**Robot vacuum and mop, entry model**

**Who and why**
- For flats with hard floors and thin rugs, whose owners want daily sweeping and light mopping at an entry price.
- We sell to retailers' own labels and build on our own lines, so units must go together without hand fitting.

**Volume and cost**
- 60,000 a year.
- Factory cost: €55 at most.

**Size and mass**
- Round, nominal body size 320 mm.
- Runs under furniture with 90 mm clearance.
- Turns on the spot in a 450 mm gap, everything fitted.
- 2.3 kg at most without dust and water.

**Performance**
- Suction: at least 1,200 Pa with the inlet shut.
- Travel: at least 0.2 m/s.
- Dust: at least 500 ml, up to 0.15 kg.
- Water: 0.2 kg, spread over a whole run.
- One run is 1.7 h at 15 W from a 14.8 V supply. Two runs on one charge.
- Crosses 8 mm door sills with the mop fitted.

**Behaviour and safety**
- Feels furniture ahead and on either flank, pushing with 5 N at most.
- Stops at stairs.
- With the dust container out, an 8.6 mm child's finger probe can't reach the fan.
- Meets IEC 60335-2-2.

**Must work with**
- Our 12 V, 1 A adapter with a 5.5 × 2.1 mm plug. It charges a flat battery within 10 h.
- Our dock: two sprung contacts 55 mm apart, 38 mm behind the face where the robot's nose stops, meeting the robot 11 mm above the floor.

**Care**
- The owner empties dust from above, without turning the robot over.
- Water container, mop and filter come off without tools. The battery can be changed with a screwdriver.

# The design

**What the brief comes down to**

Full, the robot weighs 2.0 + 0.15 + 0.2 = 2.35 kg, or 23 N. The hardest moment for the drive is an 8 mm sill. I shape the leading edges for 10 mm, to leave something for play and sag. Two runs take 2 × 15 W × 1.7 h = 51 Wh.

The 90 mm ceiling rules out a scanning turret: the body is 78 mm high, and 20 mm more would make 98. The robot finds its way by touch, infrared and wheel counts.

**Who gets the middle of the circle**

The wheels stand on the centre line, 240 mm apart, so the robot turns about its own middle. The dust bin, 164 × 99 mm, sits between them, where a changing load hardly shifts the balance. At the rear it would compete with the fan and the water. The battery, main board and caster go ahead of it, the fan behind it. The bin lifts straight out under a lid that opens 90 degrees.

**A slot, not a roller**

Between the bin's well and the battery bay about 33 mm of floor is free. A 35 mm brush roller doesn't fit there, and it would need one more gear motor out of €55. I use a plain slot, 100 × 15 mm, with a rubber lip behind it. Two side brushes of 70 mm reach sweep dirt in; their tips just reach the slot's ends. The price is weaker cleaning on carpet. Whether it does for thin rugs is open until tested; if not, the floor must be rearranged for a roller.

**Air**

Air enters the bin's front, rises through a screen, comes down again behind it, passes a HEPA filter and leaves at the rear. The impeller is 68 mm across and turns at 13,000 rpm, so its rim runs at 46 m/s. Then ρu² is 1.2 × 46² = 2,540 Pa, and at a coefficient of 0.55 I expect 1,400 Pa. A 60 mm wheel would give (60/68)² of that, about 1,090, which is too little. The fan takes 0.006 N m × 1,361 rad/s = 8.2 W from a 10 W brushless motor.

Five bars cross the fan's port and leave slots 7.7 mm wide, which stop the 8.6 mm probe.

**The gearbox is the suspension arm**

The wheel turns at 73 rpm. I want the brushed 3 W motor, rated 5,600 rpm, to run at about 4,400, with some speed in hand, so I need about 60 to 1. Two stages would need wheels of some 93 teeth, 56 mm across at module 0.6, in a case 36 mm wide. Three stages (54/12, 46/12, 42/12) give 60.4 and put the axle 52.8 mm behind the motor. The case swings about the motor's own axis, so no joint has to carry drive.

- **Cruising:** 0.1 N m on a 32.5 mm wheel gives 3.1 N, or 6.2 N for both. I expect about 4 N of mop drag and rolling resistance.
- **Sill:** if each wheel carries half of 23 N, lifting it over 8 mm takes 11.5 × 0.0325 × 0.66 = 0.25 N m, against a peak of 0.3. The 4 N of drag raises that to 0.29, and the grip the tyre needs from 0.87 to about 1.2, hence a soft TPE tread in blocks.
- **Teeth:** 0.3 N m at 14.7 mm radius is 20 N on a tooth 4.2 mm wide, about 23 MPa. Nylon and acetal gears alternate, so that like never runs on like.
- **Spring:** 10.7 N × 28 / 52.8 = 5.7 N at the tyre. About 7 N rests on each wheel without the tank, so the arm stays on its stop and floor clearance holds at 12 mm. With the mop fitted, the pad takes part of the weight and the wheels ride on their springs. The wheel can drop 21.5 mm, and a switch reports it at 18.

The axle is steel in two sintered bushes. Two flats drive the wheel, and the screw only keeps it on.

**A bumper that knows which side was hit**

A bumper that only slides back misses hits on the flank. This one floats: four pegs move in rhombic windows, 4 mm back or 2.9 mm sideways. The rhombus's sides lie square to two microswitches that look 35 degrees outward. A hit on one flank closes one switch and a hit from ahead closes both, after 1.4 of 3.3 mm. Three infrared boards look out through one dark polycarbonate window, since black ABS would block them. Three cliff sensors look down at the front rim. The middle one is 28 mm ahead of the caster's contact point, or 0.11 s at full speed.

**Water without a pump**

A pump and valve would cost money and a cable across a wet joint. Two felt wicks pass about 1 ml a minute each, which spreads 200 ml over 100 minutes. The tank is a crescent behind the body with a shallow tray under it. Four pairs of magnets hold it, and two pegs in funnels locate it from 5 mm aside. The pad is 4 mm thick in 3 mm of room, so it presses on the floor by itself. A 30 degree ramp lifts its front edge over a sill.

**Battery and charging**

Eight 18650 cells give 14.8 V × 4.4 Ah = 65 Wh. Four would give 33 Wh, enough for one run only. Nickel cells of 65 Wh would weigh some 900 g instead of 370 and break the mass limit. The charger gives 0.53 A at up to 16.76 V, or 8.9 W, which leaves room for losses within the adapter's 12 W. The dock's contacts meet two nickel-plated brass pads. The floor pan backs them 0.54 mm above, so a thumb can't bend them far.

**Tools that pay back**

At 60,000 a year a €15,000 mould costs €0.25 a piece in its first year, so almost every shape is injection moulded. Shells are ABS with 2 mm walls, small pieces 1.6 mm, with 0.6 degrees of draft as a rule. The gears and the caster's fork and roller are nylon or acetal. Charging pads are stamped, seals die cut, and the caster's stem is cold headed. Motors, switches, cells, bushes, pins and screws are bought.

**Wires**

One board ahead of the bin carries a socket for each loom. Looms to the rear run between the well and a wheel housing. The front obstacle boards hang under the top shell on 150 mm looms, so they plug in before the shell goes down. The pack's lead has 70 mm of slack, so the pack unplugs outside its door.

**Assembly and care**

The chassis takes charging pads, sensors, caster, nozzle, finished wheel modules, brush drives, fan and board. The top shell follows with its lid, on six screws from below. Then come bumper, battery, brushes, bin and tank. A round seat and a slot locate the shell; its other four seats have play, so nothing needs fitting by hand. Two screws free the battery door.

**Check against the brief**

- **Body 320 mm:** met; 322 over the bumper.
- **Height 90 mm:** met, 78.
- **Turning gap 450 mm:** met; brush tips sweep 405, the tank 381.
- **Mass 2.3 kg:** met, 2.0.
- **Suction:** 1,400 Pa expected; to be tested.
- **Speed:** met, 0.25 m/s against 0.2.
- **Dust:** met, about 590 ml up to the screen against 500.
- **Water:** about 205 ml by estimate; volume and wick rate to be tested.
- **Two runs:** met, 65 Wh against 51.
- **Charging in 10 h:** 4.4 / 0.53 = 8.3 h plus the final taper, about 9; to be tested.
- **Sills:** not met at a slant, the rest to be tested; the torque leaves little over once the mop drags, and the grip is uncertain. Soft TPE can't be counted on for 1.2, so a grippier tread, or larger wheels with a lower gear for the extra torque they need, must be worked out first. On a narrow sill the caster drops off before the brush hubs, 4 mm above the floor, have passed; by themselves they would be 8 - 4 = 4 mm too low to clear it. So two skids on the battery door, 2.5 mm above the floor, carry the nose across, 8 - 2.5 = 5.5 mm up. The hubs' lowest points, their screws at 3.4 mm, then clear the sill by 0.9. The caster still holds the nose 5 mm up with its axle 6 mm past the sill, and the skids begin 13 mm behind the axle, so they take over on any sill from 8 mm wide. They keep to the caster's track, clear of the sweeping tufts, and may drag on rugs. But the hubs sit 97 mm to the side, and only 13 mm behind the spot where the caster has lifted the nose by 4 mm. More than about 8 degrees off square, one of them meets the sill first, and may catch. That needs higher hubs or a way to face the sill squarely, still to be worked out; the model has neither.
- **Bumper force:** about 3 N estimated; to be tested.
- **Stairs:** to be tested. Nothing looks down at the rear, so reversing must stay on floor just crossed.
- **Finger probe:** met, 7.7 mm slots against 8.6.
- **IEC 60335-2-2:** to be tested.
- **Adapter and dock:** met; socket 5.5 × 2.1 mm, pads 55 mm apart at 11 mm. The contacts land 161 - 38 = 123 mm ahead of the centre, and the pads run from 115 to 131.
- **Care:** met; the bin lifts out upward, the tank pulls off its magnets, the mop off its tape and the filter out by its tab. The battery takes two screws.
- **Cost:** not costed, so €55 isn't shown; the parts list must be priced before release. The plain slot, wicks, brushed wheel motors and single Hall sensor per wheel serve it.

Some weak spots stay open. The tank has no valve, so it must come off after a run; it needs a shut-off. It also covers the power switch and charging socket, which should move clear of it. One Hall channel counts turns but not direction; that takes a second sensor. The scroll blows at the grille without a duct, so some air stays inside until one is added. The gearbox has only a flat screwed joint against dust, and should get a lipped one.

design.py (build123d, millimetres) builds the pieces and their assembly, and ends with product, the parts list, where each made piece names the folder of its shop programs. Its other words: bodies: what moves as one, the first standing still; joins: how the copies of a body hold; joints: a tree, each at 0 in the pose drawn; after: joints that move first; stops: copies that meet at the end of a range; couples: gears, screws, belts and cables; followers: pushed along until they touch; rolls: how it runs on the floor; springs: their two ends; cables: drawn only; order: each copy with the way it comes from, and how far; show: about six seconds of the product at work; along: threaded on before the wire is fixed; limbs: a latch, tab or flap that bends as part of its piece; yearly: how many are made in a year; spec: the ratings, loads, sizes and flows of such a product; turn: leaves its place by turning; drives: what moves each axis; tools: tool points with their payload. Part 1 of 4:

FILE: design.py
"""It drives toward +y; +x is its right side."""

import math
from functools import cache
from math import acos, asin, copysign, cos, degrees, pi, radians, sin, sqrt, tan

from build123d import *


# ---- Moulding and fastening
WALL = 2.0  # shells
THIN = 1.6  # inner walls and small mouldings
DRAFT = 0.6  # degrees
SHUT_OFF = 3.0  # degrees, where the mould's halves close on each other
CORNER, RIB_CORNER = THIN / 2, 0.6  # radii of inside corners: between walls, and at the root of a rib or blade
GATE_SUNK = 0.6  # a gate's vestige stands 0.5 at most
PLAY = 0.2  # between mouldings that fit or run
GRIP, LIGHT_GRIP = 0.06, 0.02  # interference of a press fit in plastic; of a thin pin in ABS
SIDES = (1, -1)  # right, left
BIG_SCREW, BIG_PILOT, BIG_CLEAR, BIG_BOSS = (2.9, 9.5), 2.3, 3.2, 6.4
SMALL_SCREW, SMALL_PILOT, SMALL_CLEAR, SMALL_BOSS = (2.2, 6.5), 1.75, 2.5, 5.0
SWITCH_SCREW, SWITCH_PILOT, SWITCH_BOSS = (1.7, 9.5), 1.35, 4.0
PIN_D = 2.0
MAGNET_D, MAGNET_T = 10.0, 2.0

# ---- Body
BODY_R, HEIGHT = 160.0, 78.0
UNDER = 12.0  # floor clearance
FLOOR = UNDER + WALL
DECK = 74.0
CEILING = DECK - WALL
RIM_TOP, RIM_EDGE_R, SEAM_R, SEAM_W, SEAM_Z = 75.0, 1.5, 155.6, 1.0, 72.6
CROWN_R, CROWN_FALL = 147.0, 0.7  # the deck falls toward the seam
DECK_FRONT_R, DECK_FRONT_Y = 143.6, -2.8  # the deck stands back from the bumper's flange
LEDGE_R, LEDGE_Z = 151.0, (71.0, 72.4)
SKIRT_END, END_SLANT = -1.5, 26.0  # y of the skirt's ends at the rim; degrees
NOSE_R, NOSE_TOP = 149.0, 30.0  # the chassis behind the bumper
TOWERS = [(70, 116.5), (143, -22), (75, -122)]  # screw wells
TOWER_D, TOWER_TOP, TOWER_DRAFT, TOWER_RING, SHELL_BOSS = 11.0, 60.0, 1.0, 1.5, 5.8
TOWER_CLEAR, SEAT_PLAY = 3.6, 0.8  # ISO 273 coarse; round a boss that doesn't locate the shell
DECK_RIBS, SPRUE_PAD = (55.0, 100.0), (0.0, 112.0)

# ---- Grille and switch recess
GRILLE_Z, GRILLE_HALF, GRILLE_SUNK = (21.0, 60.0), (99.0, 81.0), 0.3  # foot, top
SLOT_W, GROOVE_DEEP = 3.6, 1.0
LEVEL_TOP, LEVEL_PITCH, LEVEL_ROWS = 55.5, 9.4, 4
LEVEL_OUTER, LEVEL_OUTER_STEP, LEVEL_INNER, LEVEL_INNER_STEP, LEVEL_BAR = 41.5, 4.6, 13.0, 1.4, 2.4
SLANT_FOOT, SLANT_X, SLANT_PITCH, SLANT_ANGLE = 26.5, 34.8, 10.7, 24.0
SLANT_TOPS, SLANT_OPEN = (55.5, 55.5, 55.5, 55.0, 43.5, 33.0), 2  # only the inner two go through
RECESS_ANGLE, RECESS_W, RECESS_TOP = 51.0, 32.0, 36.0  # from the tail toward the right
PANEL_R, PANEL_W, PANEL_H = 153.0, 40.0, 24.0
ROCKER_X, JACK_X, PANEL_Z = 7.0, -9.5, 26.0

# ---- Lid, front cover, button
LID_R, LID_T, LID_EDGE, COVER_EDGE = 152.0, 2.2, 54.5, 55.6
LID_UNDER = HEIGHT - LID_T
LID_OPEN = 90.0
LID_TAB_W, LID_TAB_OUT, LID_CHAMFER = 27.0, 0.6, 1.0
LID_MAGNET, LID_RING_D = (35.3, -123.0), 14.2
LID_RIB = ((45.0, -135.0), (0.0, -124.8))  # end, apex
LID_THUMB_Y, LID_THUMB_R = -147.0, 11.0
LID_PAD_X, LID_PAD_Y = (110.0, 133.0), 49.0
HINGE_X, HINGE_Y, HINGE_Z = 73.3, 66.0, 68.0
ARM_W, ARM_REACH, ARM_THROAT, ARM_SPOKE, ARM_EYE_R, ARM_GUSSET, ARM_BEND_R, ARM_CHANNEL = 11.0, 20.6, 14.6, 5.0, 3.2, 43.5, 9.5, 1.5
ARM_THROAT_R = 4.0
ARM_SLOT_W, ARM_SLOT_Y = 12.8, 41.0
CHEEK_T, CHEEK_Y, CHEEK_GAP = 2.6, (56.0, 70.5), ARM_W + 0.8
COVER_SCREWS, CUP_D, CUP_Z = [(90, 71), (40, 126)], 6.0, 68.6
BEZEL = (44.5, 102.0, 10.4, 20.0, 6.5)  # rear y, front y, half width at each, corner radius
BUTTON = (57.4, 97.0, 7.6, 14.6, 5.5)
NOTCH = (41.5, 62.0, 10.6, 14.6, 7.0)
BUTTON_Y, BUTTON_STEM, BUTTON_TRAVEL, BUTTON_FLANGE, LAMP_Y = 78.0, 3.2, 0.25, (75.1, 76.2), 52.0
BUTTON_FLOAT = 0.5  # the button rests on its switch, so far under the bezel's shoulder
BEZEL_ROOF = BUTTON_FLANGE[1] + BUTTON_FLOAT

# ---- Bumper: it floats, so that a hit from ahead or from either side moves it
BUMPER_R, BUMPER_TRAVEL, BUMPER_END = 161.0, 4.0, 3.5
BUMPER_IN = BUMPER_R - WALL
BUMPER_Z, BUMPER_RIM_R = (UNDER - PLAY, RIM_TOP), 157.4  # its rim carries on the shell's
FLANGE_R, FLANGE_Z, FLANGE_SLOPE = 147.0, (73.2, 74.5), 5.0  # the slope is its underside's
WINDOW_HALF, WINDOW_Z, WINDOW_LAP, WINDOW_T, WINDOW_DRAFT = 130.0, (54.0, 66.0), 2.5, 1.6, 3.0
RETAINER_R, RETAINER_SCREW_R, RETAINER_SCREW_X, COUNTERSINK = 150.0, 156.5, (24.0, 89.5, 154.0), 4.3
RETAINER_RAMP, RETAINER_RAMP_ANGLE = 1.0, 35.0  # its leading edge lifts the bumper over a 10 mm sill
GUIDES, GUIDE_D, GUIDE_TOP, TONGUE_W = [(82, 118), (139, 22)], 4.0, 18.0, 14.0  # each peg stands beside a screw
RETURN_X, RETURN_Y, RETURN_Z, RETURN_D, RETURN_WIRE = 59.0, (127.0, 145.5), 17.3, 6.0, 0.4
BUMP_X, BUMP_Y, BUMP_STAND, BUMP_ANGLE = 46.0, 133.0, 9.0, 35.0  # the right switch, which looks so many degrees outward
BUMP_STROKE, BUMPER_SWAY = BUMPER_TRAVEL * cos(radians(BUMP_ANGLE)), BUMPER_TRAVEL / 2 / tan(radians(BUMP_ANGLE))  # toward a switch; sideways
PUSHER_X, PUSHER_T, NOSE_GAP = (62.0, 68.6), 2.4, (37.0, 74.0)

# ---- Tactile switch 6 x 6 x 7
TACT_SWITCH_W = 6  # body, both ways
TACT_SWITCH_H = 7  # height of the button's top over the board
TACT_SWITCH_HB = 3.5  # height of the body over the board
TACT_SWITCH_BUTTON = 3.5  # button diameter
TACT_SWITCH_RIM = 7  # height of the button's round part; below H if a square head for a cap stands on it
TACT_SWITCH_SQ = 0.0  # side of the square head, 0 if none
TACT_SWITCH_PX = 8  # terminals apart along x, middle of hole or pad
TACT_SWITCH_PY = 4.5  # terminals apart along y
TACT_SWITCH_LEG = 0.7  # terminal width
TACT_SWITCH_PIN = 0  # terminal length below the board's top, 0 for surface mount
TACT_SWITCH_SPAN = 9  # width over the terminals

# ---- Rocker switch 15 x 10.5
ROCKER_SWITCH_L = 15  # rim length, in front of the panel
ROCKER_SWITCH_W = 10.5  # rim width
ROCKER_SWITCH_RIM = 1.5  # rim thickness
ROCKER_SWITCH_CUT_L = 13.5  # cut-out length
ROCKER_SWITCH_CUT_W = 8.5  # cut-out width
ROCKER_SWITCH_PANEL_MIN = 0.8  # thinnest panel
ROCKER_SWITCH_PANEL_MAX = 2  # thickest panel
ROCKER_SWITCH_DEPTH = 10.5  # body depth behind the panel's front, without the tabs
ROCKER_SWITCH_TILT = 11  # tilt of the rocker to either side
ROCKER_SWITCH_TAB_W = 2.8  # width of the push-on tabs
ROCKER_SWITCH_TAB_L = 6  # length of the tabs
ROCKER_SWITCH_TABS = [[0, 0], [5, 0]]  # tabs' places, x and y

# ---- Subminiature microswitch 12.8 x 6.5 x 5.8, with long leaf lever
SUB_MICROSWITCH_L = 12.8  # case length
SUB_MICROSWITCH_H = 6.5  # case height
SUB_MICROSWITCH_T = 5.8  # case thickness
SUB_MICROSWITCH_BELOW = 1.5  # mounting holes above the case's foot
SUB_MICROSWITCH_PITCH = 6.5  # between the mounting holes
SUB_MICROSWITCH_HOLE = 2  # mounting hole
SUB_MICROSWITCH_PX = -1.5  # plunger from the middle, along x
SUB_MICROSWITCH_PD = 1.6  # plunger diameter
SUB_MICROSWITCH_TX = [-5.08, 0, 5.08]  # terminals along x
SUB_MICROSWITCH_TERM_W = 1.2  # terminal width
SUB_MICROSWITCH_TERM_L = 3.5  # terminal length
SUB_MICROSWITCH_TERM_T = 0.5  # terminal thickness
LEVER_HINGE, LEVER_L, LEVER_W, LEVER_T, LEVER_LIFT, LEVER_SWING = (-5.4, 5.3), 24.0, 3.2, 0.3, 12.5, 12.5
# Over the holes, its tip stands free at 10.6 and switches at 7.6. Under 6.2 the leaf bends, and so takes up all tolerances; drawn straight
LEVER_TIP_X, LEVER_PRESSED = LEVER_HINGE[0] + LEVER_L, 5.7
LEVER_READY = LEVER_PRESSED + BUMP_STROKE  # on the released bumper: it switches after 1.4 of its 3.3 mm
LEVER_TURN = LEVER_LIFT - degrees(asin((LEVER_READY - LEVER_HINGE[1] - LEVER_T / 2) / LEVER_L))

# ---- Dust bin
BIN_Y, BIN_L, BIN_W, BIN_R = -21.0, 164.0, 99.0, 9.5
BIN_RIM, BIN_STEP, BIN_LEDGE, BIN_INSET, BIN_DRAFT = 64.0, 59.5, 61.0, 0.9, 1.2
WELL_GAP, WELL_ROOT = 1.0, 2.4
BIN_GATE_D = 10.0
POCKET_X, POCKET_Y, POCKET_Z = 91.0, (-49.0, 8.0), 54.0  # room for hinge and latch
PORT_W, PORT_H, INLET_Z, OUTLET_Z = 56.0, 12.0, 40.0, 25.6
GASKET_T, GASKET_W, GASKET_FITTED = 3.0, 3.0, 2.2  # soft foam, 10 kPa at this squeeze: 4.5 N on each
FLAP_T, FLAP_LAP, FLAP_ROOT = 0.5, 2.0, 4.0
FILTER_W, FILTER_T, FILTER_Y, PARTITION_Y, FILTER_TAB = 70.0, 10.0, -36.0, -25.0, (16.0, 1.0, 10.0)
BAND_W, BAND_T, BAND_FITTED = 6.0, 3.0, 2.1  # the foam round the filter
FILTER_H = BIN_LEDGE - FLOOR - THIN - 2 * BAND_FITTED
BIN_BAND, BIN_FIELD, BIN_PLATE = 5.2, 73.0, 1.5
BIN_NOTCH = (19.0, 14.0, 3.6, 70.0)  # half width outside and inside, depth, level
TRAY_HALF, TRAY_Y, TRAY_R, TRAY_Z = 58.6, (-27.8, 27.0), (16.0, 5.0), 65.6
KNUCKLE_X, KNUCKLE_R, KNUCKLE_MID, KNUCKLE_END, KNUCKLE_STOP = 85.3, 2.6, 16.0, 24.5, 5.3
LATCH_X, LATCH_T, LATCH_HALF, LATCH_Z, LATCH_HOOK, LATCH_BITE = -83.7, 1.1, 14.0, (56.5, 72.0), 8.0, 0.65
HANDLE_HALF, HANDLE_LEG, HANDLE_BAR, HANDLE_REACH, HANDLE_R, HANDLE_T = 58.0, 10.0, 9.6, 26.8, (15.5, 7.0), 6.0
HANDLE_Z = TRAY_Z + HANDLE_T / 2
SCREEN_RIM, SCREEN_T, SCREEN_BAR_X, SCREEN_BAR_W, SCREEN_GRIP_X, SCREEN_TAB_X, MESH_T = 11.0, 1.5, 25.0, 4.0, 72.0, 37.0, 0.3
SEAL_T, SEAL_W, SEAL_EAR = 2.0, 5.0, (56.5, 8.0)  # the ears' inner ends and width
SEAL_SEAT = BIN_LEDGE + SCREEN_T  # the body's rim and the screen's frame are level; the cover squeezes the soft foam by 25%, with 12 N at the latch

# ---- Suction nozzle
SLOT_L, SLOT_Y = 100.0, (31.0, 46.0)
SLOT_MID = sum(SLOT_Y) / 2
NOZZLE_SCREW_X, INLET_FRAME, INLET_LOW, SKID_X = 58.0, (132.0, 36.0), 6.5, (14.0, 42.0)
LIP_T, LIP_LOW, LIP_TOP = 1.0, 1.0, UNDER - THIN - RIB_CORNER

# ---- Fan
FAN_Y, FAN_HALF, FAN_TAIL_R, FAN_MOUTH_Y, PLENUM_TOP = -117.0, 46.0, 156.5, -149.0, 32.0
FAN_BASE_TOP = PLENUM_TOP + THIN
FAN_SEAL_T, FAN_SEAL_FITTED = 2.0, 1.4  # foam: 30 N in all
GUARD_SLOTS, GUARD_BAR = 6, 2.0  # across the fan's port
FAN_SCREWS = [(39.0, -79.5), (-39.0, -79.5), (-35.5, -143.0)]
VOLUTE_R, VOLUTE_STEP, TONGUE_X, SCROLL_TOP = 37.6, 2.4, 22.0, 48.0
IMPELLER_R, EYE_R, BLADES, BLADE_T, BLADE_SWEEP, BLADE_Z = 34.0, 13.2, 9, 1.3, 45.0, (35.3, 41.8)  # tips at 45 m/s: about 1400 Pa with the inlet shut
SHROUD_T = 1.0
FAN_MOTOR_D, FAN_MOTOR_L, FAN_SHAFT_D, FAN_SHAFT_L, FAN_BOSS_D, FAN_MOTOR_PITCH = 30.0, 20.0, 2.3, 11.0, 10.0, 16.0

# ---- Wheel modules. The arm's own frame: origin on the pivot at the motor's face, x forward, z outward
WHEEL_R, WHEEL_W, TRACK = 32.5, 15.0, 240.0
STAGES = [(0.5, 12, 54), (0.6, 12, 46), (0.7, 12, 42)]  # module, pinion, wheel: 60.4 to 1
SHIFT, BACKLASH = 0.3, 0.12
SHAFTS = [-sum(m * (a + b) / 2 for m, a, b in STAGES[:k]) for k in range(4)]  # motor, first gear, second gear, axle
ARM_LENGTH, ARM_DROP, CASE_X = -SHAFTS[3], 24.0, 94.5
LEVELS = [(2.8, 5.8), (6.9, 10.1), (10.7, 14.9)]  # each stage's wheel
CASE_R, CASE_RIM, CASE_SCREWS = 18.0, 15.4, [(-43.0, 15.4), (-6.0, 15.4)]
CASE_TOP = CASE_RIM + THIN
GEAR_PIN_L, GEAR_PIN_Z = 16.0, (0.2, 2.0)
GEAR_HUB_D, PIN_SINK_D, AXLE_SINK_D = 6.0, 4.6, 6.4  # countersinks that take the disc gates away
MOTOR_D, MOTOR_L, MOTOR_BOSS, MOTOR_SHAFT, MOTOR_PITCH, MOTOR_THREAD, MOTOR_TAB, MOTOR_STUB = 24.4, 30.8, 6.4, 2.0, 17.0, 3.0, 9.5, 7.0
COLLAR_R, COLLAR_L, SADDLE_X, SADDLE_TOP = 14.2, 4.0, (90.9, 93.1), 26.0
LUG_W, LUG_T, LUG_R, LUG_PEG_D, LUG_PEG_END = 7.0, 3.0, 28.0, 4.0, 14.0
TRUNNION_D, TRUNNION_END, GUSSET_R, GUSSET_H, PIVOT_D, PIVOT_L, PIVOT_BORE = 9.0, 34.6, 13.0, 10.0, 4.0, 12.0, 8.2
BUSH_D, BUSH_OD, BUSH_L, BUSH_Z = 5.0, 9.0, 5.0, (1.5, 15.7)
AXLE_D, AXLE_Z, AXLE_FLAT, AXLE_SHOULDER, AXLE_KNURL, AXLE_THREAD = 4.96, (2.0, 29.5), 1.8, 21.1, (8.0, 14.5), 7.5
AXLE_CHAMFER, AXLE_DRILL = 0.3, (1.6, 9.0)
WHEEL_Z = TRACK / 2 - WHEEL_W / 2 - CASE_X
HUB_R, HUB_WEB, TREAD_DEEP, TREAD_BLOCKS = 28.4, 1.8, 1.4, 20
HOUSING_X, HOUSING_Y, HOUSING_STEP, HOUSING_TOP = (91.3, 131.3), (-37.5, 73.8), (116.0, 60.0), 54.0
HOUSING_WALL, HOOD_X, HOOD_R, PIVOT_PAD_X = 1.7, 109.4, 35.7, 133.4
HOUSING_SCREWS = [(88.8, -30.0), (133.8, 40.0), (88.8, 70.5)]
ANCHOR_X, ANCHOR_Y, ANCHOR_W = 102.0, -29.0, 3.0
SPRING_D, SPRING_WIRE, SPRING_Z = 6.0, 0.65, WHEEL_R + LUG_R
SPRING_Y = (ANCHOR_Y + ANCHOR_W / 2, ARM_LENGTH - LUG_PEG_D / 2)
BARB_W, BARB_H, BARB_L, BARB_Z = 1.5, 0.9, 2.0, ANCHOR_X - CASE_X + SPRING_WIRE / 2 + 0.1  # on the peg's front, just outboard of the spring's hook
DROP_X, DROP_STAND = ANCHOR_X + SPRING_D / 2 + 0.7 + LEVER_TIP_X, 1.5  # the lug's peg trips the switch when the wheel has dropped 18 of its 21.5 mm
DROP_Y = ARM_LENGTH - LUG_R * sin(radians(ARM_DROP)) - LUG_PEG_D / 2 - LEVER_PRESSED
ENCODER_D, ENCODER_T, ENCODER_HOLE, ENCODER_GAP, DISC_D, DISC_T, HALL_R = 24.0, 1.0, 5.0, 1.8, 11.0, 2.5, 4.6

# ---- Caster, side brushes, battery, charging pads
CASTER_Y, CASTER_WELL_R, CASTER_ROOF, CASTER_BOSS_TOP = 125.0, 15.2, 27.0, 45.0
FORK_R, FORK_Z, STEM_D, STEM_Z, STEM_HEAD, CLIP_D, CLIP_T = 14.2, (5.0, 22.0), 3.95, (19.0, CASTER_BOSS_TOP + 2.5), (6.0, 1.3), 3.2, 0.6
ROLLER_R, ROLLER_END_R, ROLLER_W, TRAIL, RAMP_Y, RAMP_ANGLE, THRUST_D = 8.0, 6.8, 13.0, 7.5, 3.0, 30.0, 5.6
BRUSH, BRUSH_REACH, BRUSH_HUB_R, BRUSH_ARM_R, BRUSH_SOCKET, TUFT_D, TUFTS = (97.0, 90.0), 70.0, 12.0, 21.0, 11.0, 2.2, 4  # the tips pass the bumper's side by 6
BRUSH_Z, TUFT_DIP, BRISTLE_T, BRUSH_PHASE = 6.3, 12.0, 0.7, 45.0  # a socket's mouth, and its slope: the floor bends the tips up by 4
BRUSH_SEAT, BRUSH_FLOOR, TUFT_BORE = UNDER - 0.8, 6.8, TUFT_D + 0.1  # the square socket's top and bottom
DRIVE_D, DRIVE_Z, DRIVE_EAR, DRIVE_EAR_ANGLE, DRIVE_NECK, DRIVE_SQUARE = 28.0, (19.0, 30.0, 45.0), 18.5, 137.0, 9.0, 4.0
PACK, BAY, BAY_Y, BAY_TOP, BAY_BEVEL = (137.0, 38.0, 38.0), (139.0, 39.6), 87.1, 52.4, 5.5  # eight 18650 cells, with strips, protection board and sleeve
NICHE, PACK_PLUG, PACK_PLUG_Z = (15.0, 14.0), (5.8, 9.8, 16.0), 31.0  # at the bay's left end, for the pack's plug
NICHE_AT = (-BAY[0] / 2, BAY_Y + (BAY[1] - NICHE[1]) / 2)
PACK_PLUG_AT = (NICHE_AT[0] - 3.6, NICHE_AT[1])
DOOR, DOOR_SCREW_X = (159.0, 43.0), 75.0
DOOR_SKID_X, DOOR_SKID_LOW, DOOR_SKID_FLAT = 5.0, 2.5, 35.0  # in the caster's track, between the tufts' circles; lower than the brush screws
PAD_X, PAD_Y, PAD_W, PAD_T, PAD_Z, PAD_EAR = 27.5, (115.0, 131.0), 16.0, 0.46, (11.0, 19.0), 5.0
PAD_SLOT, PAD_PLAY = 9.6, 0.3  # a pad's ear goes through the slot from below; behind the slot the floor pan backs the pad against a thumb
CLIFF_ANGLES, CLIFF_R, CLIFF = (0.0, 58.0, -58.0), (145.2, 144.0, 144.0), (16.0, 6.0, 12.0)

# ---- Boards
BOARD_T, BOARD_Z, BOARD_HALF, BOARD_Y, BOARD_SCREWS, BOARD_TOWER_D = 1.6, 57.4, 61.0, (40.0, 120.0), [(46, 58), (46, 115)], 9.0
BOARD_TOP, BOARD_CORNER = BOARD_Z + BOARD_T, 3.0
SENSOR_ANGLES, SENSOR_R, SENSOR_BOARD, SENSOR_HOLE, SENSOR_Z = (0.0, 45.0, -45.0), 137.0, (34.0, 20.0), (13.5, -4.0), 58.0
SOCKET_X, SOCKET_FRONT, SOCKET_REAR = BOARD_HALF - 4.5, BOARD_Y[1] - 4.5, BOARD_Y[0] + 4.5
SOCKETS = {  # round the main board's edge: JST XH for the supplies, ZH for the switches, PH for the rest; those in pairs stand on both sides
    "wheel": (50.0, SOCKET_REAR), "drop": (SOCKET_X, 75.0), "brush": (SOCKET_X, 83.0), "cliff": (SOCKET_X, 92.0), "sensor": (SOCKET_X, 104.0), "bump": (35.0, SOCKET_FRONT),
    "fan": (-33.0, SOCKET_REAR), "panel": (33.0, SOCKET_REAR), "pack": (-46.0, BAY_Y), "pads": (21.0, SOCKET_FRONT), "front cliff": (-21.0, SOCKET_FRONT), "front sensor": (0.0, SOCKET_FRONT)}
SENSOR_SOCKET, ENCODER_SOCKET, SOCKET_H, ZH_PITCH, PH_PITCH, XH_PITCH = (0.0, -6.0), (-8.0, 0.0), 6.0, 1.5, 2.0, 2.5

# ---- Water tank and mop
TANK_Z, TANK_TRAY, TANK_TOP, TANK_DRAFT, TANK_ROOF = 3.0, UNDER, 33.0, 2.2, 2.2
TANK_SEAM = TANK_Z + THIN
TANK_R, TANK_CENTRE, TANK_IN_R, TANK_IN_CENTRE = 187.5, 14.0, 167.5, 5.0
TANK_TIP, TANK_SHOULDER_Y, TANK_SHOULDER_R = (154.4, -65.0), -84.0, 22.0
LOBE_R, LOBE_Y, LOBE_BLEND = 54.3, -134.7, 12.0
PLUG_Y, PLUG_RECESS, PLUG_END, PLUG_T, PLUG_SUNK, FILL_X, FILL_D, TETHER_X, TETHER_D = -175.3, (48.0, 19.0), 13.3, 2.2, 1.0, 1.0, 11.0, -16.0, 3.0
VENT, VENT_D, DIMPLE = (62.0, -159.5), 6.0, (-28.0, -173.0)
TANK_MAGNETS, TANK_PEG, TANK_PEG_D = [(108, -82), (56, -135)], (66.0, -86.0), 4.0
PEG_TOP, FUNNEL_D, FUNNEL_TOP, TETHER_HEAD = 19.0, 12.2, 16.0, 5.2  # a funnel catches each peg from 5 mm aside
BULKHEAD_Y, DRIP, DRIP_D, WICK_D, WICK_T, WICK_Z = (-94.5, -68.5), (45.0, -110.0), 3.8, 4.0, 5.0, 2.5
TANK_RAMP_ANGLE, TANK_RAMP_BED, TANK_RAMP_L, TANK_RAMP_HALF = 30.0, 11.6, 22.0, 150.0  # along the slope: to the pad's edge, and to the tip
MOP_R, MOP_CENTRE, MOP_HALF, MOP_CORNERS = 180.0, 0.5, 149.0, (12.0, 3.0)
MOP_T = 4.0  # 1 more than the room under the tank: the wheels ride on their springs, and the pad takes 2 N of the weight, or over 4 with the tank full
TAPE, TAPE_AT, EDGE_TAPE, TAPE_T, TAPE_SUNK = (25.0, 60.0), [(105.0, -97.0), (20.0, -138.0)], (290.0, 10.0), 1.0, 0.5


# ================================================================ Features that many pieces share
def both(*points):
    """The points, and their mirror images on the left."""
    return [(side * x, y) for x, y in points for side in SIDES]


def lean(height, angle=DRAFT):
    return height * tan(radians(angle))


def polar(radius, angle):
    return radius * cos(radians(angle)), radius * sin(radians(angle))


def level(z):
    return Plane.XY.offset(z)


def on_rim(angle, radius, z=0.0):
    """A place that looks outward along its y, so many degrees to the right of straight ahead."""
    return Rot(0, 0, -angle) * Pos(0, radius, z)


def extrude_drafted(source, amount, angle=DRAFT, mode=Mode.ADD):
    """Extrudes a sketch, or the one that waits in a builder, with its sides leaning in by angle."""
    waiting = isinstance(source, BuildPart)
    face = (source.pending_faces if waiting else source.faces())[0]
    base = Plane(face.center(), z_dir=face.normal_at() * copysign(1, amount))
    plain = extrude(None if waiting else source, amount, mode=Mode.PRIVATE)
    solids = [s.draft([f for f in s.faces() if abs(f.normal_at().dot(base.z_dir)) < 0.01], base, angle) if angle else s for s in plain.solids()]
    if mode != Mode.PRIVATE:
        add(solids, mode=mode)
    return Part() + solids


def posts(points, d, start, end, angle=DRAFT, mode=Mode.ADD, on=Plane.XY):
    """Round bosses, d across at start."""
    with BuildSketch(on.offset(start)) as circles:
        with Locations(*points):
            Circle(d / 2)
    return extrude_drafted(circles.sketch, end - start, angle, mode)


def holes(points, d, start, end, angle=0.0, on=Plane.XY):
    posts(points, d, start, end, angle, Mode.SUBTRACT, on)


def blocks(points, length, width, start, end, angle=DRAFT, mode=Mode.ADD, on=Plane.XY):
    """Ribs and pads, length by width at start."""
    with BuildSketch(on.offset(start)) as pads:
        with Locations(*points):
            Rectangle(length, width)
    return extrude_drafted(pads.sketch, end - start, angle, mode)


def windows(points, length, width, start, end, angle=0.0, on=Plane.XY):
    blocks(points, length, width, start, end, angle, Mode.SUBTRACT, on)


def edges_at(builder, z, select=Select.ALL):
    """The edges that lie level at that height."""
    return builder.edges(select).filter_by(lambda edge: all(abs((edge @ t).Z - z) < 0.001 for t in (0, 0.4, 1)))


def switch_stands(places, floor, height):
    """Two stands under each microswitch: one with a pin, one with the hole of its screw."""
    pin_at, screw_at = ([tuple((place * Pos(side * SUB_MICROSWITCH_PITCH / 2, 0)).position)[:2] for place in places] for side in SIDES)
    top = floor + height
    posts(pin_at + screw_at, SWITCH_BOSS + 2 * lean(height), floor, top)
    posts(pin_at, SUB_MICROSWITCH_HOLE - 0.1, top, top + SUB_MICROSWITCH_T - 1)
    holes(screw_at, SWITCH_PILOT, top - 4.5, top)


def switch_place(x, y, z, angle, over=False):
    """A microswitch lying at that height, which looks so many degrees to the right of straight ahead; turned over, its lever points to the left."""
    return Pos(x, y, z + over * SUB_MICROSWITCH_T) * Rot(0, 0, -angle) * Rot(0, 180 * over, 0)


def span(x0, x1, y0, y1, mode=Mode.ADD):
    """A rectangle between its edges, in the open sketch."""
    Polygon((x0, y0), (x1, y0), (x1, y1), (x0, y1), align=None, mode=mode)


def shield(sizes, grow=0.0, z=0.0):
    """The rounded trapezium of the button and of what frames it."""
    rear, front, narrow, wide, radius = sizes
    with BuildSketch(level(z)) as outline:
        Polygon((-narrow, rear), (narrow, rear), (wide, front), (-wide, front), align=None)
        fillet(outline.vertices(), radius)
        if grow:
            offset(amount=grow)
    return outline.sketch


def bin_outline(grow, z, y=0.0):
    with BuildSketch(level(z)) as outline:
        with Locations((0, y)):
            RectangleRounded(BIN_L + 2 * grow, BIN_W + 2 * grow, BIN_R + grow)
    return outline.sketch


def bin_wall(z):
    """From the bin's middle to the outside of its front or rear wall, at that height."""
    return BIN_W / 2 - BIN_INSET - lean(BIN_RIM - z, BIN_DRAFT)


def end_cut(y_at_rim, z=0.0):
    """All that lies ahead of the slanted ends of the skirt, or of the bumper."""
    far, inner = BODY_R + 30, FLANGE_R - 10
    slanted = [(x, y_at_rim + lean(BODY_R - x, END_SLANT)) for x in (inner, far)]
    with BuildSketch(level(z)) as ahead:
        Polygon(*slanted, (far, far), (-far, far), *[(-x, y) for x, y in reversed(slanted)], align=None)
    return ahead.sketch


UPRIGHT = Plane.XZ  # sketches as seen from behind: x to the right, y up; its normal is -y
RECESS = on_rim(180 - RECESS_ANGLE, 0)
CLIFF_PLACES = [on_rim(angle, radius) for angle, radius in zip(CLIFF_ANGLES, CLIFF_R)]
SENSOR_SCREWS = [tuple((on_rim(angle, SENSOR_R) * Pos(x, y)).position)[:2] for angle in SENSOR_ANGLES for x, y in both(SENSOR_HOLE)]
RETAINER_SCREWS = both(*[(x, sqrt(RETAINER_SCREW_R**2 - x**2)) for x in RETAINER_SCREW_X])
DRIVE_SCREWS = both(*[(BRUSH[0] + dx, BRUSH[1] + dy) for dx, dy in (polar(side * DRIVE_EAR, DRIVE_EAR_ANGLE) for side in SIDES)])
PAD_SCREWS = both((PAD_X, PAD_Y[1] + PAD_EAR))
NOZZLE_SCREWS = both((NOZZLE_SCREW_X, SLOT_MID))
DOOR_SCREWS = both((DOOR_SCREW_X, BAY_Y))
NOZZLE_FACE = BIN_Y + bin_wall(INLET_Z) + GASKET_FITTED - lean(INLET_Z - FLOOR)  # at the floor
FAN_FACE = BIN_Y - bin_wall(OUTLET_Z) - GASKET_FITTED + lean(OUTLET_Z - FLOOR)
NOZZLE_HALF = SLOT_L / 2 + THIN
BUMP_SWITCHES = [switch_place(side * BUMP_X, BUMP_Y, FLOOR + BUMP_STAND, side * BUMP_ANGLE, side < 0) for side in SIDES]
DROP_SWITCHES = [switch_place(side * DROP_X, DROP_Y, HOUSING_TOP + DROP_STAND, 0, side > 0) for side in SIDES]


# ================================================================ Chassis and shell
def guide_window(play):
    """Round a peg of the bumper: a rhombus whose sides lie square to the two switches. The springs centre the peg in its front corner"""
    with BuildSketch() as window:
        Polygon((0, 0), (-BUMPER_SWAY, -BUMPER_TRAVEL / 2), (0, -BUMPER_TRAVEL), (BUMPER_SWAY, -BUMPER_TRAVEL / 2), align=None)
        offset(amount=GUIDE_D / 2 + play)
    return window.sketch


def peg_funnels(grow, mode):
    return posts(both(TANK_PEG), FUNNEL_D + 2 * grow, UNDER, FUNNEL_TOP, 45, mode)


def battery_bay(grow):
    """The pack's room with the plug's niche. Its upper rear edge is bevelled, and clears the lid's arms."""
    foot, top, rear = UNDER + THIN, BAY_TOP + grow, BAY_Y - BAY[1] / 2 - grow
    bevel = BAY_BEVEL + 0.6 * grow
    with BuildPart(mode=Mode.PRIVATE) as bay:
        with BuildSketch(level(foot)):
            for middle, (length, width) in (((0, BAY_Y), BAY), (NICHE_AT, NICHE)):
                with Locations(middle):
                    RectangleRounded(length + 2 * grow, width + 2 * grow, 1 + grow)
        extrude_drafted(bay, top - foot)
        with BuildSketch(Plane.YZ):
            Polygon((rear, top - bevel), (rear + bevel, top), (rear, top), align=None)
        extrude(amount=BAY[0], both=True, mode=Mode.SUBTRACT)
        if not grow:
            fillet(bay.faces().sort_by(Axis.Z)[-1].edges(), RIB_CORNER)
    return bay.part


def make_chassis():
    """The floor pan with its bin well, battery bay, caster well and screw towers"""
    well_foot = WELL_GAP - lean(CEILING - FLOOR)
    with BuildPart() as chassis:
        with BuildSketch(level(UNDER)):
            Circle(BODY_R)
            add(end_cut(SKIRT_END - 1), mode=Mode.SUBTRACT)
            Circle(NOSE_R)
            with Locations(*CLIFF_PLACES):
                Rectangle(CLIFF[0] + 2 * THIN, CLIFF[1] + 2 * THIN + 1)
        extrude(amount=WALL)

        # Bin well, open for the nozzle, the fan and the bin's hinge and latch. The latch's notch is too narrow for the hinge, which keys the bin
        with BuildSketch(level(FLOOR)):
            add(bin_outline(well_foot + WELL_ROOT, 0, BIN_Y))
            add(bin_outline(well_foot, 0, BIN_Y), mode=Mode.SUBTRACT)
        extrude_drafted(chassis, CEILING - FLOOR)
        fillet(edges_at(chassis, FLOOR, Select.LAST), CORNER)
        for side, half in zip(SIDES, (NOZZLE_HALF, FAN_HALF)):
            windows([(0, BIN_Y + side * BIN_W / 2)], 2 * (half + PLAY), 10, FLOOR, DECK, -DRAFT)
        windows([(POCKET_X / 2, sum(POCKET_Y) / 2)], POCKET_X, POCKET_Y[1] - POCKET_Y[0], POCKET_Z, DECK, -DRAFT)
        windows([(-POCKET_X / 2, BIN_Y)], POCKET_X, 2 * (LATCH_HALF + 1.5), POCKET_Z, DECK, -DRAFT)
        holes([(0, BIN_Y)], BIN_GATE_D, FLOOR, FLOOR - GATE_SUNK, 45)  # takes the vestige of the bin's gate

        # Towers of the shell, the board and the fan
        for points, d, top, angle in ((both(*TOWERS), TOWER_D, TOWER_TOP + TOWER_RING, TOWER_DRAFT), (both(*BOARD_SCREWS), BOARD_TOWER_D, BOARD_Z, TOWER_DRAFT), (FAN_SCREWS, BIG_BOSS, PLENUM_TOP, DRAFT)):
            posts(points, d, FLOOR, top, angle)
            fillet(edges_at(chassis, FLOOR, Select.LAST), CORNER)

        # Wall behind the bumper, with the pockets of the cliff sensors
        with BuildSketch(level(FLOOR)):
            Circle(NOSE_R)
            Circle(NOSE_R - WALL, mode=Mode.SUBTRACT)
            span(-BODY_R, BODY_R, -BODY_R, -12, Mode.SUBTRACT)
            for side in SIDES:
                span(*sorted(side * x for x in NOSE_GAP), 0, BODY_R, Mode.SUBTRACT)
            with Locations(*CLIFF_PLACES):
                Rectangle(CLIFF[0] + 2 * THIN, 20, mode=Mode.SUBTRACT)
        extrude_drafted(chassis, NOSE_TOP - FLOOR)
        fillet(edges_at(chassis, FLOOR, Select.LAST).filter_by(GeomType.CIRCLE).filter_by(lambda edge: abs(edge.radius - NOSE_R + WALL) < 0.1), CORNER)
        with BuildSketch(level(FLOOR)):
            with Locations(*CLIFF_PLACES):
                Rectangle(CLIFF[0] + 2 * THIN + 1, CLIFF[1] + 2 * THIN)
                Rectangle(CLIFF[0] + PLAY, CLIFF[1] + PLAY, mode=Mode.SUBTRACT)
        extrude_drafted(chassis, CLIFF[2] * 2 / 3)

        # Battery bay and caster well
        door_top = UNDER + THIN
        with BuildSketch(level(FLOOR)):
            with Locations((0, BAY_Y)):
                RectangleRounded(DOOR[0] + 2 * THIN, DOOR[1] + 2 * THIN, 4)
        extrude(amount=door_top + THIN - FLOOR)
        add(battery_bay(THIN))
        fillet(edges_at(chassis, door_top + THIN, Select.NEW), CORNER)
        posts([(0, CASTER_Y)], 2 * (CASTER_WELL_R + THIN), FLOOR, CASTER_ROOF + WALL)
        blocks([(0, CASTER_Y - CASTER_WELL_R - THIN)], 12, 3, FLOOR, CASTER_ROOF + WALL)
        posts([(0, CASTER_Y)], STEM_D + 2 * WALL, CASTER_ROOF + WALL, CASTER_BOSS_TOP)

        # Bosses
        posts([(0, BUTTON_Y)], 3, BAY_TOP + THIN, BOARD_Z)  # props the board under the button
        posts(DRIVE_SCREWS, SMALL_BOSS, FLOOR, DRIVE_Z[0])
        posts(PAD_SCREWS, SMALL_BOSS, FLOOR, PAD_Z[1])
        posts(DOOR_SCREWS, SMALL_BOSS, FLOOR, door_top + SMALL_SCREW[1] + 0.5)
        posts(both(*TANK_MAGNETS), MAGNET_D + 2 * THIN, FLOOR, FLOOR + THIN, 0)
        switch_stands(BUMP_SWITCHES, FLOOR, BUMP_STAND)
        peg_funnels(1.4 * THIN, Mode.ADD)
        posts(both(TANK_PEG), TANK_PEG_D + 2 * WALL, FUNNEL_TOP, PEG_TOP - 1)

        # Saddles: the lower halves of the wheel arms' inner bearings
        with BuildPart():
            blocks(both((sum(SADDLE_X) / 2, ARM_LENGTH)), SADDLE_X[1] - SADDLE_X[0], 2 * COLLAR_R, FLOOR, SADDLE_TOP)
            holes([(ARM_LENGTH, WHEEL_R)], 2 * COLLAR_R + PLAY, -BODY_R, BODY_R, on=Plane.YZ)

        # Cradles of the bumper's springs, and the grooves of the switch panel
        with BuildSketch(level(FLOOR)):
            with Locations(*both((RETURN_X, RETURN_Y[0] + 1.5))):
                Rectangle(RETURN_D + 4, 7)
            with Locations(*both((RETURN_X, RETURN_Y[0] + 4))):
                Rectangle(RETURN_D + 0.8, 8, mode=Mode.SUBTRACT)
        extrude_drafted(chassis, RETURN_D + 1.5)
        blocks(both((RETURN_X, RETURN_Y[0] + 1)), 3.4, 4, RETURN_Z - 1.5, RETURN_Z + 1.5, 0)
        with BuildSketch(level(FLOOR)):
            with Locations(*[RECESS * Pos(x, y) for x, y in both((PANEL_W / 2, PANEL_R - THIN / 2))]):
                Rectangle(3.6, 3 * THIN + PLAY)
            with Locations(RECESS * Pos(0, PANEL_R - THIN / 2)):
                Rectangle(PANEL_W + PLAY, THIN + PLAY / 2, mode=Mode.SUBTRACT)
        extrude_drafted(chassis, PANEL_H / 2)

        # Rooms that open downward
        with BuildSketch(level(UNDER)):
            with Locations((0, BAY_Y)):
                RectangleRounded(*DOOR, 4 - THIN)
        extrude(amount=THIN, mode=Mode.SUBTRACT)
        add(battery_bay(0), mode=Mode.SUBTRACT)
        holes([(0, CASTER_Y)], 2 * CASTER_WELL_R, UNDER, CASTER_ROOF, DRAFT)
        fillet(edges_at(chassis, CASTER_ROOF, Select.LAST), CORNER)
        holes(both(*TOWERS), TOWER_D - 2 * THIN, UNDER, TOWER_TOP - WALL, TOWER_DRAFT)
        holes(both(*BOARD_SCREWS), BOARD_TOWER_D - 2 * THIN, UNDER, BOARD_Z - BIG_SCREW[1], TOWER_DRAFT)

        # Openings in the floor
        with BuildSketch(level(UNDER)):
            span(HOUSING_X[0] + WALL, HOUSING_X[1] - WALL, HOUSING_Y[0] + WALL, WHEEL_R + 8)
            span(HOUSING_X[0] + WALL, HOUSING_STEP[0] - WALL, 0, ARM_LENGTH + 4)
            mirror(about=Plane.YZ)
            span(-SLOT_L / 2, SLOT_L / 2, *SLOT_Y)
            with Locations(*both((PAD_X, PAD_Y[1] + PAD_PLAY - PAD_SLOT / 2))):
                Rectangle(PAD_W + 2 * PAD_PLAY, PAD_SLOT)
            with Locations(*CLIFF_PLACES):
                Rectangle(CLIFF[0] - 3, CLIFF[1] - 2)
            for guide, play in zip(GUIDES, (0, PLAY)):
                window = guide_window(play)
                with Locations(*both(guide)):
                    add(window)
            with Locations(*both((RETURN_X, RETURN_Y[0] + 1.7))):
                Rectangle(3.8, 3.4)
            for points, d in ((both(BRUSH), DRIVE_NECK + PLAY), (both(*HOUSING_SCREWS) + NOZZLE_SCREWS, BIG_CLEAR)):
                with Locations(*points):
                    Circle(d / 2)
        extrude(amount=WALL, mode=Mode.SUBTRACT)

        # Holes
        holes([(0, CASTER_Y)], STEM_D + PLAY, CASTER_ROOF, CASTER_BOSS_TOP)  # greased
        peg_funnels(0, Mode.SUBTRACT)
        holes(both(TANK_PEG), TANK_PEG_D + PLAY, FUNNEL_TOP, PEG_TOP)
        windows([PACK_PLUG_AT], PACK_PLUG[0] + PLAY, PACK_PLUG[1] + 1, BAY_TOP, BAY_TOP + THIN)
        holes(both(*TOWERS), TOWER_CLEAR, TOWER_TOP - WALL, TOWER_TOP)
        with BuildSketch(level(TOWER_TOP)):  # the shell is located by a round seat on the right and a slot on the left; its other four bosses have room
            right, left = both(TOWERS[1])
            with Locations(right):
                Circle((SHELL_BOSS + PLAY) / 2)
            with Locations(left):
                SlotOverall(SHELL_BOSS + PLAY + SEAT_PLAY, SHELL_BOSS + PLAY)
            with Locations(*both(*TOWERS[::2])):
                Circle((SHELL_BOSS + SEAT_PLAY) / 2)
        extrude(amount=TOWER_RING, mode=Mode.SUBTRACT)
        holes(both(*BOARD_SCREWS), BIG_PILOT, BOARD_Z - BIG_SCREW[1], BOARD_Z)
        holes(FAN_SCREWS, BIG_PILOT, PLENUM_TOP - 8, PLENUM_TOP)
        holes(FAN_SCREWS, BIG_BOSS - 2.8, UNDER, PLENUM_TOP - 8 - THIN, DRAFT)
        holes(DRIVE_SCREWS + PAD_SCREWS, SMALL_PILOT, UNDER, DRIVE_Z[0])
        holes(DOOR_SCREWS, SMALL_PILOT, door_top, door_top + SMALL_SCREW[1] - 0.8)
        holes(both(*TANK_MAGNETS), MAGNET_D + 0.1, UNDER, UNDER + MAGNET_T)
    return chassis.part


def skirt(depth, z=FLOOR, top=LEDGE_Z[0]):
    """The body's side wall as a solid cone, so much under its surface."""
    return posts([(0, 0)], 2 * (BODY_R - depth - lean(z - FLOOR)), z, top, mode=Mode.PRIVATE)

def grille_slots(through):
    """The exhaust's level and slanted slots, or the blind grooves that carry their pattern on."""
    with BuildSketch() as right:
        for k, top in enumerate(SLANT_TOPS):
            if (k < SLANT_OPEN) == through:
                foot = SLANT_X + k * SLANT_PITCH
                with BuildLine(mode=Mode.PRIVATE):
                    middle = Line((foot, SLANT_FOOT), (foot + lean(top - SLANT_FOOT, SLANT_ANGLE - 1.2 * k), top))
                SlotArc(middle.edge(), SLOT_W)
        for row in range(LEVEL_ROWS if through else 0):
            z, inner, outer = LEVEL_TOP - row * LEVEL_PITCH, LEVEL_INNER - row * LEVEL_INNER_STEP, LEVEL_OUTER - row * LEVEL_OUTER_STEP
            with Locations((0, z)):
                SlotOverall(2 * inner, SLOT_W)
            with Locations(((inner + LEVEL_BAR + outer) / 2, z)):
                SlotOverall(outer - inner - LEVEL_BAR, SLOT_W)
        mirror(about=Plane.YZ)
    return UPRIGHT.offset(BODY_R / 2) * right.sketch


def recess_notch(mode=Mode.PRIVATE):
    return blocks([RECESS * Pos(0, BODY_R)], RECESS_W, 12, FLOOR, RECESS_TOP, 1.0, mode)


def make_top_shell():
    rim_r = BODY_R - lean(RIM_TOP - FLOOR)
    with BuildPart() as shell:
        with BuildSketch(Plane.XZ) as section:
            Polygon((0, CEILING), (CROWN_R - 4, CEILING), (LEDGE_R, LEDGE_Z[0]), (BODY_R - WALL - lean(LEDGE_Z[0] - FLOOR), LEDGE_Z[0]), (BODY_R - WALL, FLOOR), (BODY_R, FLOOR),
                    (rim_r, RIM_TOP), (SEAM_R + SEAM_W, RIM_TOP), (SEAM_R + SEAM_W, SEAM_Z), (SEAM_R, SEAM_Z), (SEAM_R, DECK - CROWN_FALL), (CROWN_R, DECK), (0, DECK), align=None)
            fillet(section.vertices().group_by(Axis.Y)[-1].sort_by(Axis.X)[-1], RIM_EDGE_R)
            fillet(section.vertices().group_by(Axis.Y)[1].sort_by(Axis.X)[-1], CORNER)
        revolve(axis=Axis.Z)

        # The front half makes room for the bumper, whose flange runs on a ledge
        with BuildSketch(level(RIM_TOP)):
            add(end_cut(SKIRT_END))
            Circle(LEDGE_R, mode=Mode.SUBTRACT)
        extrude_drafted(shell, FLOOR - RIM_TOP, -DRAFT, Mode.SUBTRACT)
        with BuildSketch(level(LEDGE_Z[1])):
            add(end_cut(SKIRT_END))
            with Locations((0, DECK_FRONT_Y)):
                Circle(DECK_FRONT_R, mode=Mode.SUBTRACT)
        extrude(amount=RIM_TOP - LEDGE_Z[1], mode=Mode.SUBTRACT)
        with BuildSketch(level(LEDGE_Z[0])):
            Circle(LEDGE_R - 0.5)
            with Locations((0, DECK_FRONT_Y)):
                Circle(DECK_FRONT_R - WALL, mode=Mode.SUBTRACT)
            add(end_cut(SKIRT_END), mode=Mode.INTERSECT)
        extrude(amount=CEILING - LEDGE_Z[0])

        # Bosses and ribs under the deck
        posts(both(*TOWERS), SHELL_BOSS + 2 * lean(CEILING - TOWER_TOP), CEILING + 0.5, TOWER_TOP)
        posts(SENSOR_SCREWS, SMALL_BOSS, CEILING, SENSOR_Z)
        posts(both(*COVER_SCREWS), CUP_D + 2 * THIN, CEILING, CUP_Z - THIN)
        posts(both(LID_MAGNET), MAGNET_D + 2 * THIN, CEILING, CEILING - 1, 0)
        posts([(0, BUTTON_Y)], BUTTON_STEM + 2 * THIN, CEILING, CEILING - 4)
        posts([SPRUE_PAD], 8, DECK, RIM_TOP, 0)
        blocks(both((DECK_RIBS[0], -105), (DECK_RIBS[1], -82)), 1.2, 56, CEILING, CEILING - 5)
        blocks([RECESS * Pos(0, PANEL_R + 0.9)], 1.8, 9, LEDGE_Z[0] + 0.6, FLOOR + PANEL_H + PLAY)
        with BuildSketch(level(CEILING)):  # walls of the pockets beside the bin
            span(BIN_L / 2 + WELL_ROOT + 0.4, POCKET_X + THIN, POCKET_Y[0] - THIN, POCKET_Y[1] + THIN)
            span(0, POCKET_X, *POCKET_Y, Mode.SUBTRACT)
            mirror(about=Plane.YZ)
        extrude_drafted(shell, POCKET_Z + 1 - CEILING)
        fillet(edges_at(shell, CEILING, Select.LAST).filter_by(lambda edge: abs(abs(edge.center().X) - POCKET_X - THIN) < 0.01), RIB_CORNER)
        holes(both(*TOWERS), BIG_PILOT + 0.1, TOWER_TOP, CEILING, DRAFT)
        holes(SENSOR_SCREWS, SMALL_PILOT, SENSOR_Z, CEILING - 2, DRAFT)
        holes(both(*COVER_SCREWS), CUP_D, DECK, CUP_Z, DRAFT)
        holes(both(*COVER_SCREWS), SMALL_CLEAR, CUP_Z - THIN, CUP_Z)
        holes(both(LID_MAGNET), MAGNET_D + 0.1, CEILING - 1, DECK - 1)
        holes([(0, BUTTON_Y)], BUTTON_STEM + PLAY, CEILING - 4, DECK)
        holes([(0, LAMP_Y)], 6, CEILING, DECK)

        # Openings for the bin and the lid's arms
        with BuildSketch(level(CEILING)):
            add(bin_outline(WELL_GAP, 0, BIN_Y))
            span(-POCKET_X, POCKET_X, *POCKET_Y)
            with Locations(*both((HINGE_X, (ARM_SLOT_Y + HINGE_Y) / 2))):
                Rectangle(ARM_SLOT_W, HINGE_Y - ARM_SLOT_Y)
            with Locations(*both((HINGE_X, sum(CHEEK_Y) / 2))):
                Rectangle(CHEEK_GAP + 2 * CHEEK_T + 1, CHEEK_Y[1] - CHEEK_Y[0] + 0.6)
        extrude(amount=WALL, mode=Mode.SUBTRACT)
        add(bin_outline(WELL_GAP + 0.6, DECK, BIN_Y))
        extrude_drafted(shell, -0.6, 45, Mode.SUBTRACT)
        windows([(0, sum(POCKET_Y) / 2)], 2 * (POCKET_X + 0.6), POCKET_Y[1] - POCKET_Y[0] + 1.2, DECK, DECK - 0.6, 45)

        # Exhaust grille and switch recess
        with BuildPart(mode=Mode.SUBTRACT):
            with BuildSketch(UPRIGHT.offset(BODY_R / 2)) as panel:
                Polygon((-GRILLE_HALF[0], GRILLE_Z[0]), (GRILLE_HALF[0], GRILLE_Z[0]), (GRILLE_HALF[1], GRILLE_Z[1]), (-GRILLE_HALF[1], GRILLE_Z[1]), align=None)
                fillet(panel.vertices(), 3)
            extrude(amount=BODY_R)
            add(skirt(GRILLE_SUNK), mode=Mode.SUBTRACT)
        with BuildPart(mode=Mode.SUBTRACT):
            extrude(grille_slots(through=False), BODY_R)
            add(skirt(GROOVE_DEEP), mode=Mode.SUBTRACT)
        with BuildPart(mode=Mode.SUBTRACT):
            extrude(grille_slots(through=True), BODY_R)
            add(skirt(2 * WALL), mode=Mode.SUBTRACT)
        recess_notch(Mode.SUBTRACT)
    return shell.part


def make_switch_panel():
    """Origin on its face, level with the switch."""
    with BuildPart() as panel:
        with BuildSketch():
            span(-PANEL_W / 2, PANEL_W / 2, FLOOR - PANEL_Z, FLOOR + PANEL_H - PANEL_Z)
            with Locations((ROCKER_X, 0)):
                Rectangle(ROCKER_SWITCH_CUT_L, ROCKER_SWITCH_CUT_W, mode=Mode.SUBTRACT)  # cut-out of a 15 x 10.5 rocker switch
            with Locations((JACK_X, 0)):
                Circle(4.1, mode=Mode.SUBTRACT)  # for a 5.5 x 2.1 socket, M8
        extrude(amount=-THIN)
        with BuildSketch():
            span(-RECESS_W / 2 - 1.4, RECESS_W / 2 + 1.4, FLOOR - PANEL_Z, RECESS_TOP + 1.2 - PANEL_Z)
            span(-RECESS_W / 2, RECESS_W / 2, -PANEL_Z, RECESS_TOP - PANEL_Z, Mode.SUBTRACT)
        extrude_drafted(panel, 3, 2)
    return panel.part


def make_battery_door():
    with BuildPart() as door:
        with BuildSketch():
            RectangleRounded(DOOR[0] - 2 * PLAY, DOOR[1] - 2 * PLAY, 4 - THIN)
            with Locations(*both((DOOR_SCREW_X, 0))):
                Circle(SMALL_CLEAR / 2, mode=Mode.SUBTRACT)
        extrude(amount=THIN)
        with BuildPart():  # skids carry the nose over a narrow sill until the brush hubs have passed; the door is also lifted out by them
            low, tip = DOOR_SKID_LOW - UNDER, DOOR_SKID_FLAT / 2
            blocks(both((DOOR_SKID_X, 0)), THIN, DOOR[1] - 2, 0, low)
            with BuildSketch(Plane.YZ):
                Polygon((-tip, low), (tip, low), (tip - low, 0), (low - tip, 0), align=None)
            extrude(amount=DOOR[0], both=True, mode=Mode.INTERSECT)
    return door.part


# ================================================================ Lid, front cover and button, all as they lie with the lid shut
def arm_profile(inset, gusset):
    """A goose-neck arm from the side, before its throat is cut."""
    reach = ARM_REACH - inset
    back, low, spoke = HINGE_Y - reach, HINGE_Z - reach, HINGE_Y + ARM_EYE_R - 0.1 - inset / 2
    with BuildSketch() as profile:
        Polygon((gusset, LID_UNDER), (back, HINGE_Z), (back + lean(reach), low), (spoke - lean(reach), low), (spoke, HINGE_Z), (HINGE_Y, HINGE_Z), (LID_EDGE - 2, LID_UNDER), align=None)
        fillet(profile.vertices().group_by(Axis.Y)[0], ARM_BEND_R - inset)
        with Locations((HINGE_Y, HINGE_Z)):
            Circle(ARM_EYE_R)
    return Plane.YZ * profile.sketch


def arm_throat():
    """The room inside the right arm, which clears the front cover as the lid swings; it widens outward."""
    with BuildSketch(Plane.YZ.offset(HINGE_X - ARM_W / 2 - 0.5)) as throat:
        span(HINGE_Y - ARM_THROAT, HINGE_Y - ARM_SPOKE / 2, HINGE_Z - ARM_THROAT, LID_UNDER + 0.15)
        span(HINGE_Y - ARM_THROAT, HINGE_Y + 2 * ARM_EYE_R, HINGE_Z, LID_UNDER + 0.15)
        fillet(throat.vertices().group_by(Axis.Y)[0], ARM_THROAT_R)
        with Locations((HINGE_Y, HINGE_Z)):
            Circle(ARM_EYE_R - 0.15, mode=Mode.SUBTRACT)
    return extrude_drafted(throat.sketch, LID_R - HINGE_X + 15, -DRAFT, Mode.PRIVATE)


def make_lid():
    with BuildPart() as lid:
        with BuildSketch(level(LID_UNDER)):
            Circle(LID_R)
            span(-BODY_R, BODY_R, LID_EDGE, BODY_R, Mode.SUBTRACT)
            with Locations((0, -LID_R - LID_TAB_OUT + 4)):
                RectangleRounded(LID_TAB_W, 8, 3.5)
            add(shield(NOTCH), mode=Mode.SUBTRACT)
        extrude(amount=LID_T)
        chamfer(lid.edges().filter_by(Axis.X).group_by(Axis.Y)[-1].group_by(Axis.Z)[0], LID_CHAMFER)
        fillet(lid.edges().group_by(Axis.Z)[-1].filter_by(GeomType.CIRCLE).filter_by(lambda edge: edge.radius > LID_R - 1), 0.9)

        # Underside: curved rib, thumb mark, pads and the rings that hold the magnets
        (end_x, end_y), apex = LID_RIB
        with BuildSketch(level(LID_UNDER)):
            with BuildLine(mode=Mode.PRIVATE):
                bow = ThreePointArc((-end_x, end_y), apex, (end_x, end_y))
            SlotArc(bow.edge(), 1.2)
            with Locations(*both((sum(LID_PAD_X) / 2, LID_PAD_Y))):
                SlotOverall(LID_PAD_X[1] - LID_PAD_X[0], 1.2)
        extrude(amount=-1.2)
        with BuildSketch(level(LID_UNDER)):
            with Locations((0, LID_THUMB_Y)):
                Circle(LID_THUMB_R)
            Circle(LID_R - 1.5, mode=Mode.INTERSECT)
        extrude(amount=0.6, mode=Mode.SUBTRACT)
        posts(both(LID_MAGNET), LID_RING_D, LID_UNDER, DECK, 0)
        with BuildSketch(level(DECK)):
            with Locations(*both(LID_MAGNET)):
                Circle(LID_RING_D / 2 - 1)
                with PolarLocations(MAGNET_D / 2 + 1.03, 3, 60):
                    Rectangle(2, 1.4, mode=Mode.SUBTRACT)
        extrude(amount=MAGNET_T + 0.1, mode=Mode.SUBTRACT)

        # Arms: a web between two cheeks
        with BuildPart(mode=Mode.PRIVATE) as web:
            blocks([(HINGE_X, HINGE_Y - 8)], ARM_W, 40, LID_UNDER, HINGE_Z - ARM_REACH - 1)
            extrude(arm_profile(ARM_CHANNEL, HINGE_Y - ARM_REACH + ARM_CHANNEL - 0.2), BODY_R, mode=Mode.INTERSECT)
        with BuildPart(mode=Mode.PRIVATE) as arm:
            blocks([(HINGE_X + s * (ARM_W - THIN) / 2, HINGE_Y - 8) for s in SIDES], THIN, 40, LID_UNDER, HINGE_Z - ARM_REACH - 1)
            extrude(arm_profile(0, ARM_GUSSET), BODY_R, mode=Mode.INTERSECT)
            add(web.part)
            holes([(HINGE_Y, HINGE_Z)], PIN_D + PLAY, 0, BODY_R, on=Plane.YZ)
        add([arm.part, arm.part.mirror(Plane.YZ)])
        add([arm_throat(), arm_throat().mirror(Plane.YZ)], mode=Mode.SUBTRACT)
    return lid.part


def make_front_cover():
    with BuildPart() as cover:
        with BuildSketch(level(LID_UNDER)):
            Circle(LID_R)
            span(-BODY_R, BODY_R, -BODY_R, COVER_EDGE, Mode.SUBTRACT)
        extrude(amount=LID_T)
        fillet(cover.edges().group_by(Axis.Z)[-1], 0.9)

        # A rib stands on the deck; bosses and hinge cheeks reach through it; a bridge between the cheeks stops the lid
        with BuildSketch(level(LID_UNDER)):
            with Locations((0, DECK_FRONT_Y)):
                Circle(DECK_FRONT_R - 0.5)
            span(-BODY_R, BODY_R, -BODY_R, COVER_EDGE, Mode.SUBTRACT)
            add(offset(amount=-1.3, mode=Mode.PRIVATE), mode=Mode.SUBTRACT)
            add(shield(BEZEL, 2.5), mode=Mode.SUBTRACT)
        extrude(amount=DECK - LID_UNDER)
        posts(both(*COVER_SCREWS), SMALL_BOSS, LID_UNDER, CUP_Z)
        holes(both(*COVER_SCREWS), SMALL_PILOT, CUP_Z, LID_UNDER)
        blocks(both(*[(HINGE_X + s * (CHEEK_GAP + CHEEK_T) / 2, sum(CHEEK_Y) / 2) for s in SIDES]), CHEEK_T, CHEEK_Y[1] - CHEEK_Y[0], LID_UNDER, HINGE_Z - 3.5)
        blocks(both((HINGE_X, CHEEK_Y[0] + WALL / 2)), CHEEK_GAP + CHEEK_T, WALL, LID_UNDER, HINGE_Z + ARM_SPOKE / 2 - 0.05)
        fillet(edges_at(cover, LID_UNDER).filter_by(lambda edge: edge.length > 2 and COVER_EDGE + 1 < edge.center().Y < DECK_FRONT_R), RIB_CORNER)
        holes([(HINGE_Y, HINGE_Z)], PIN_D - LIGHT_GRIP, -BODY_R, BODY_R, on=Plane.YZ)
        extrude(shield(BEZEL, PLAY, LID_UNDER), LID_T, mode=Mode.SUBTRACT)
    return cover.part
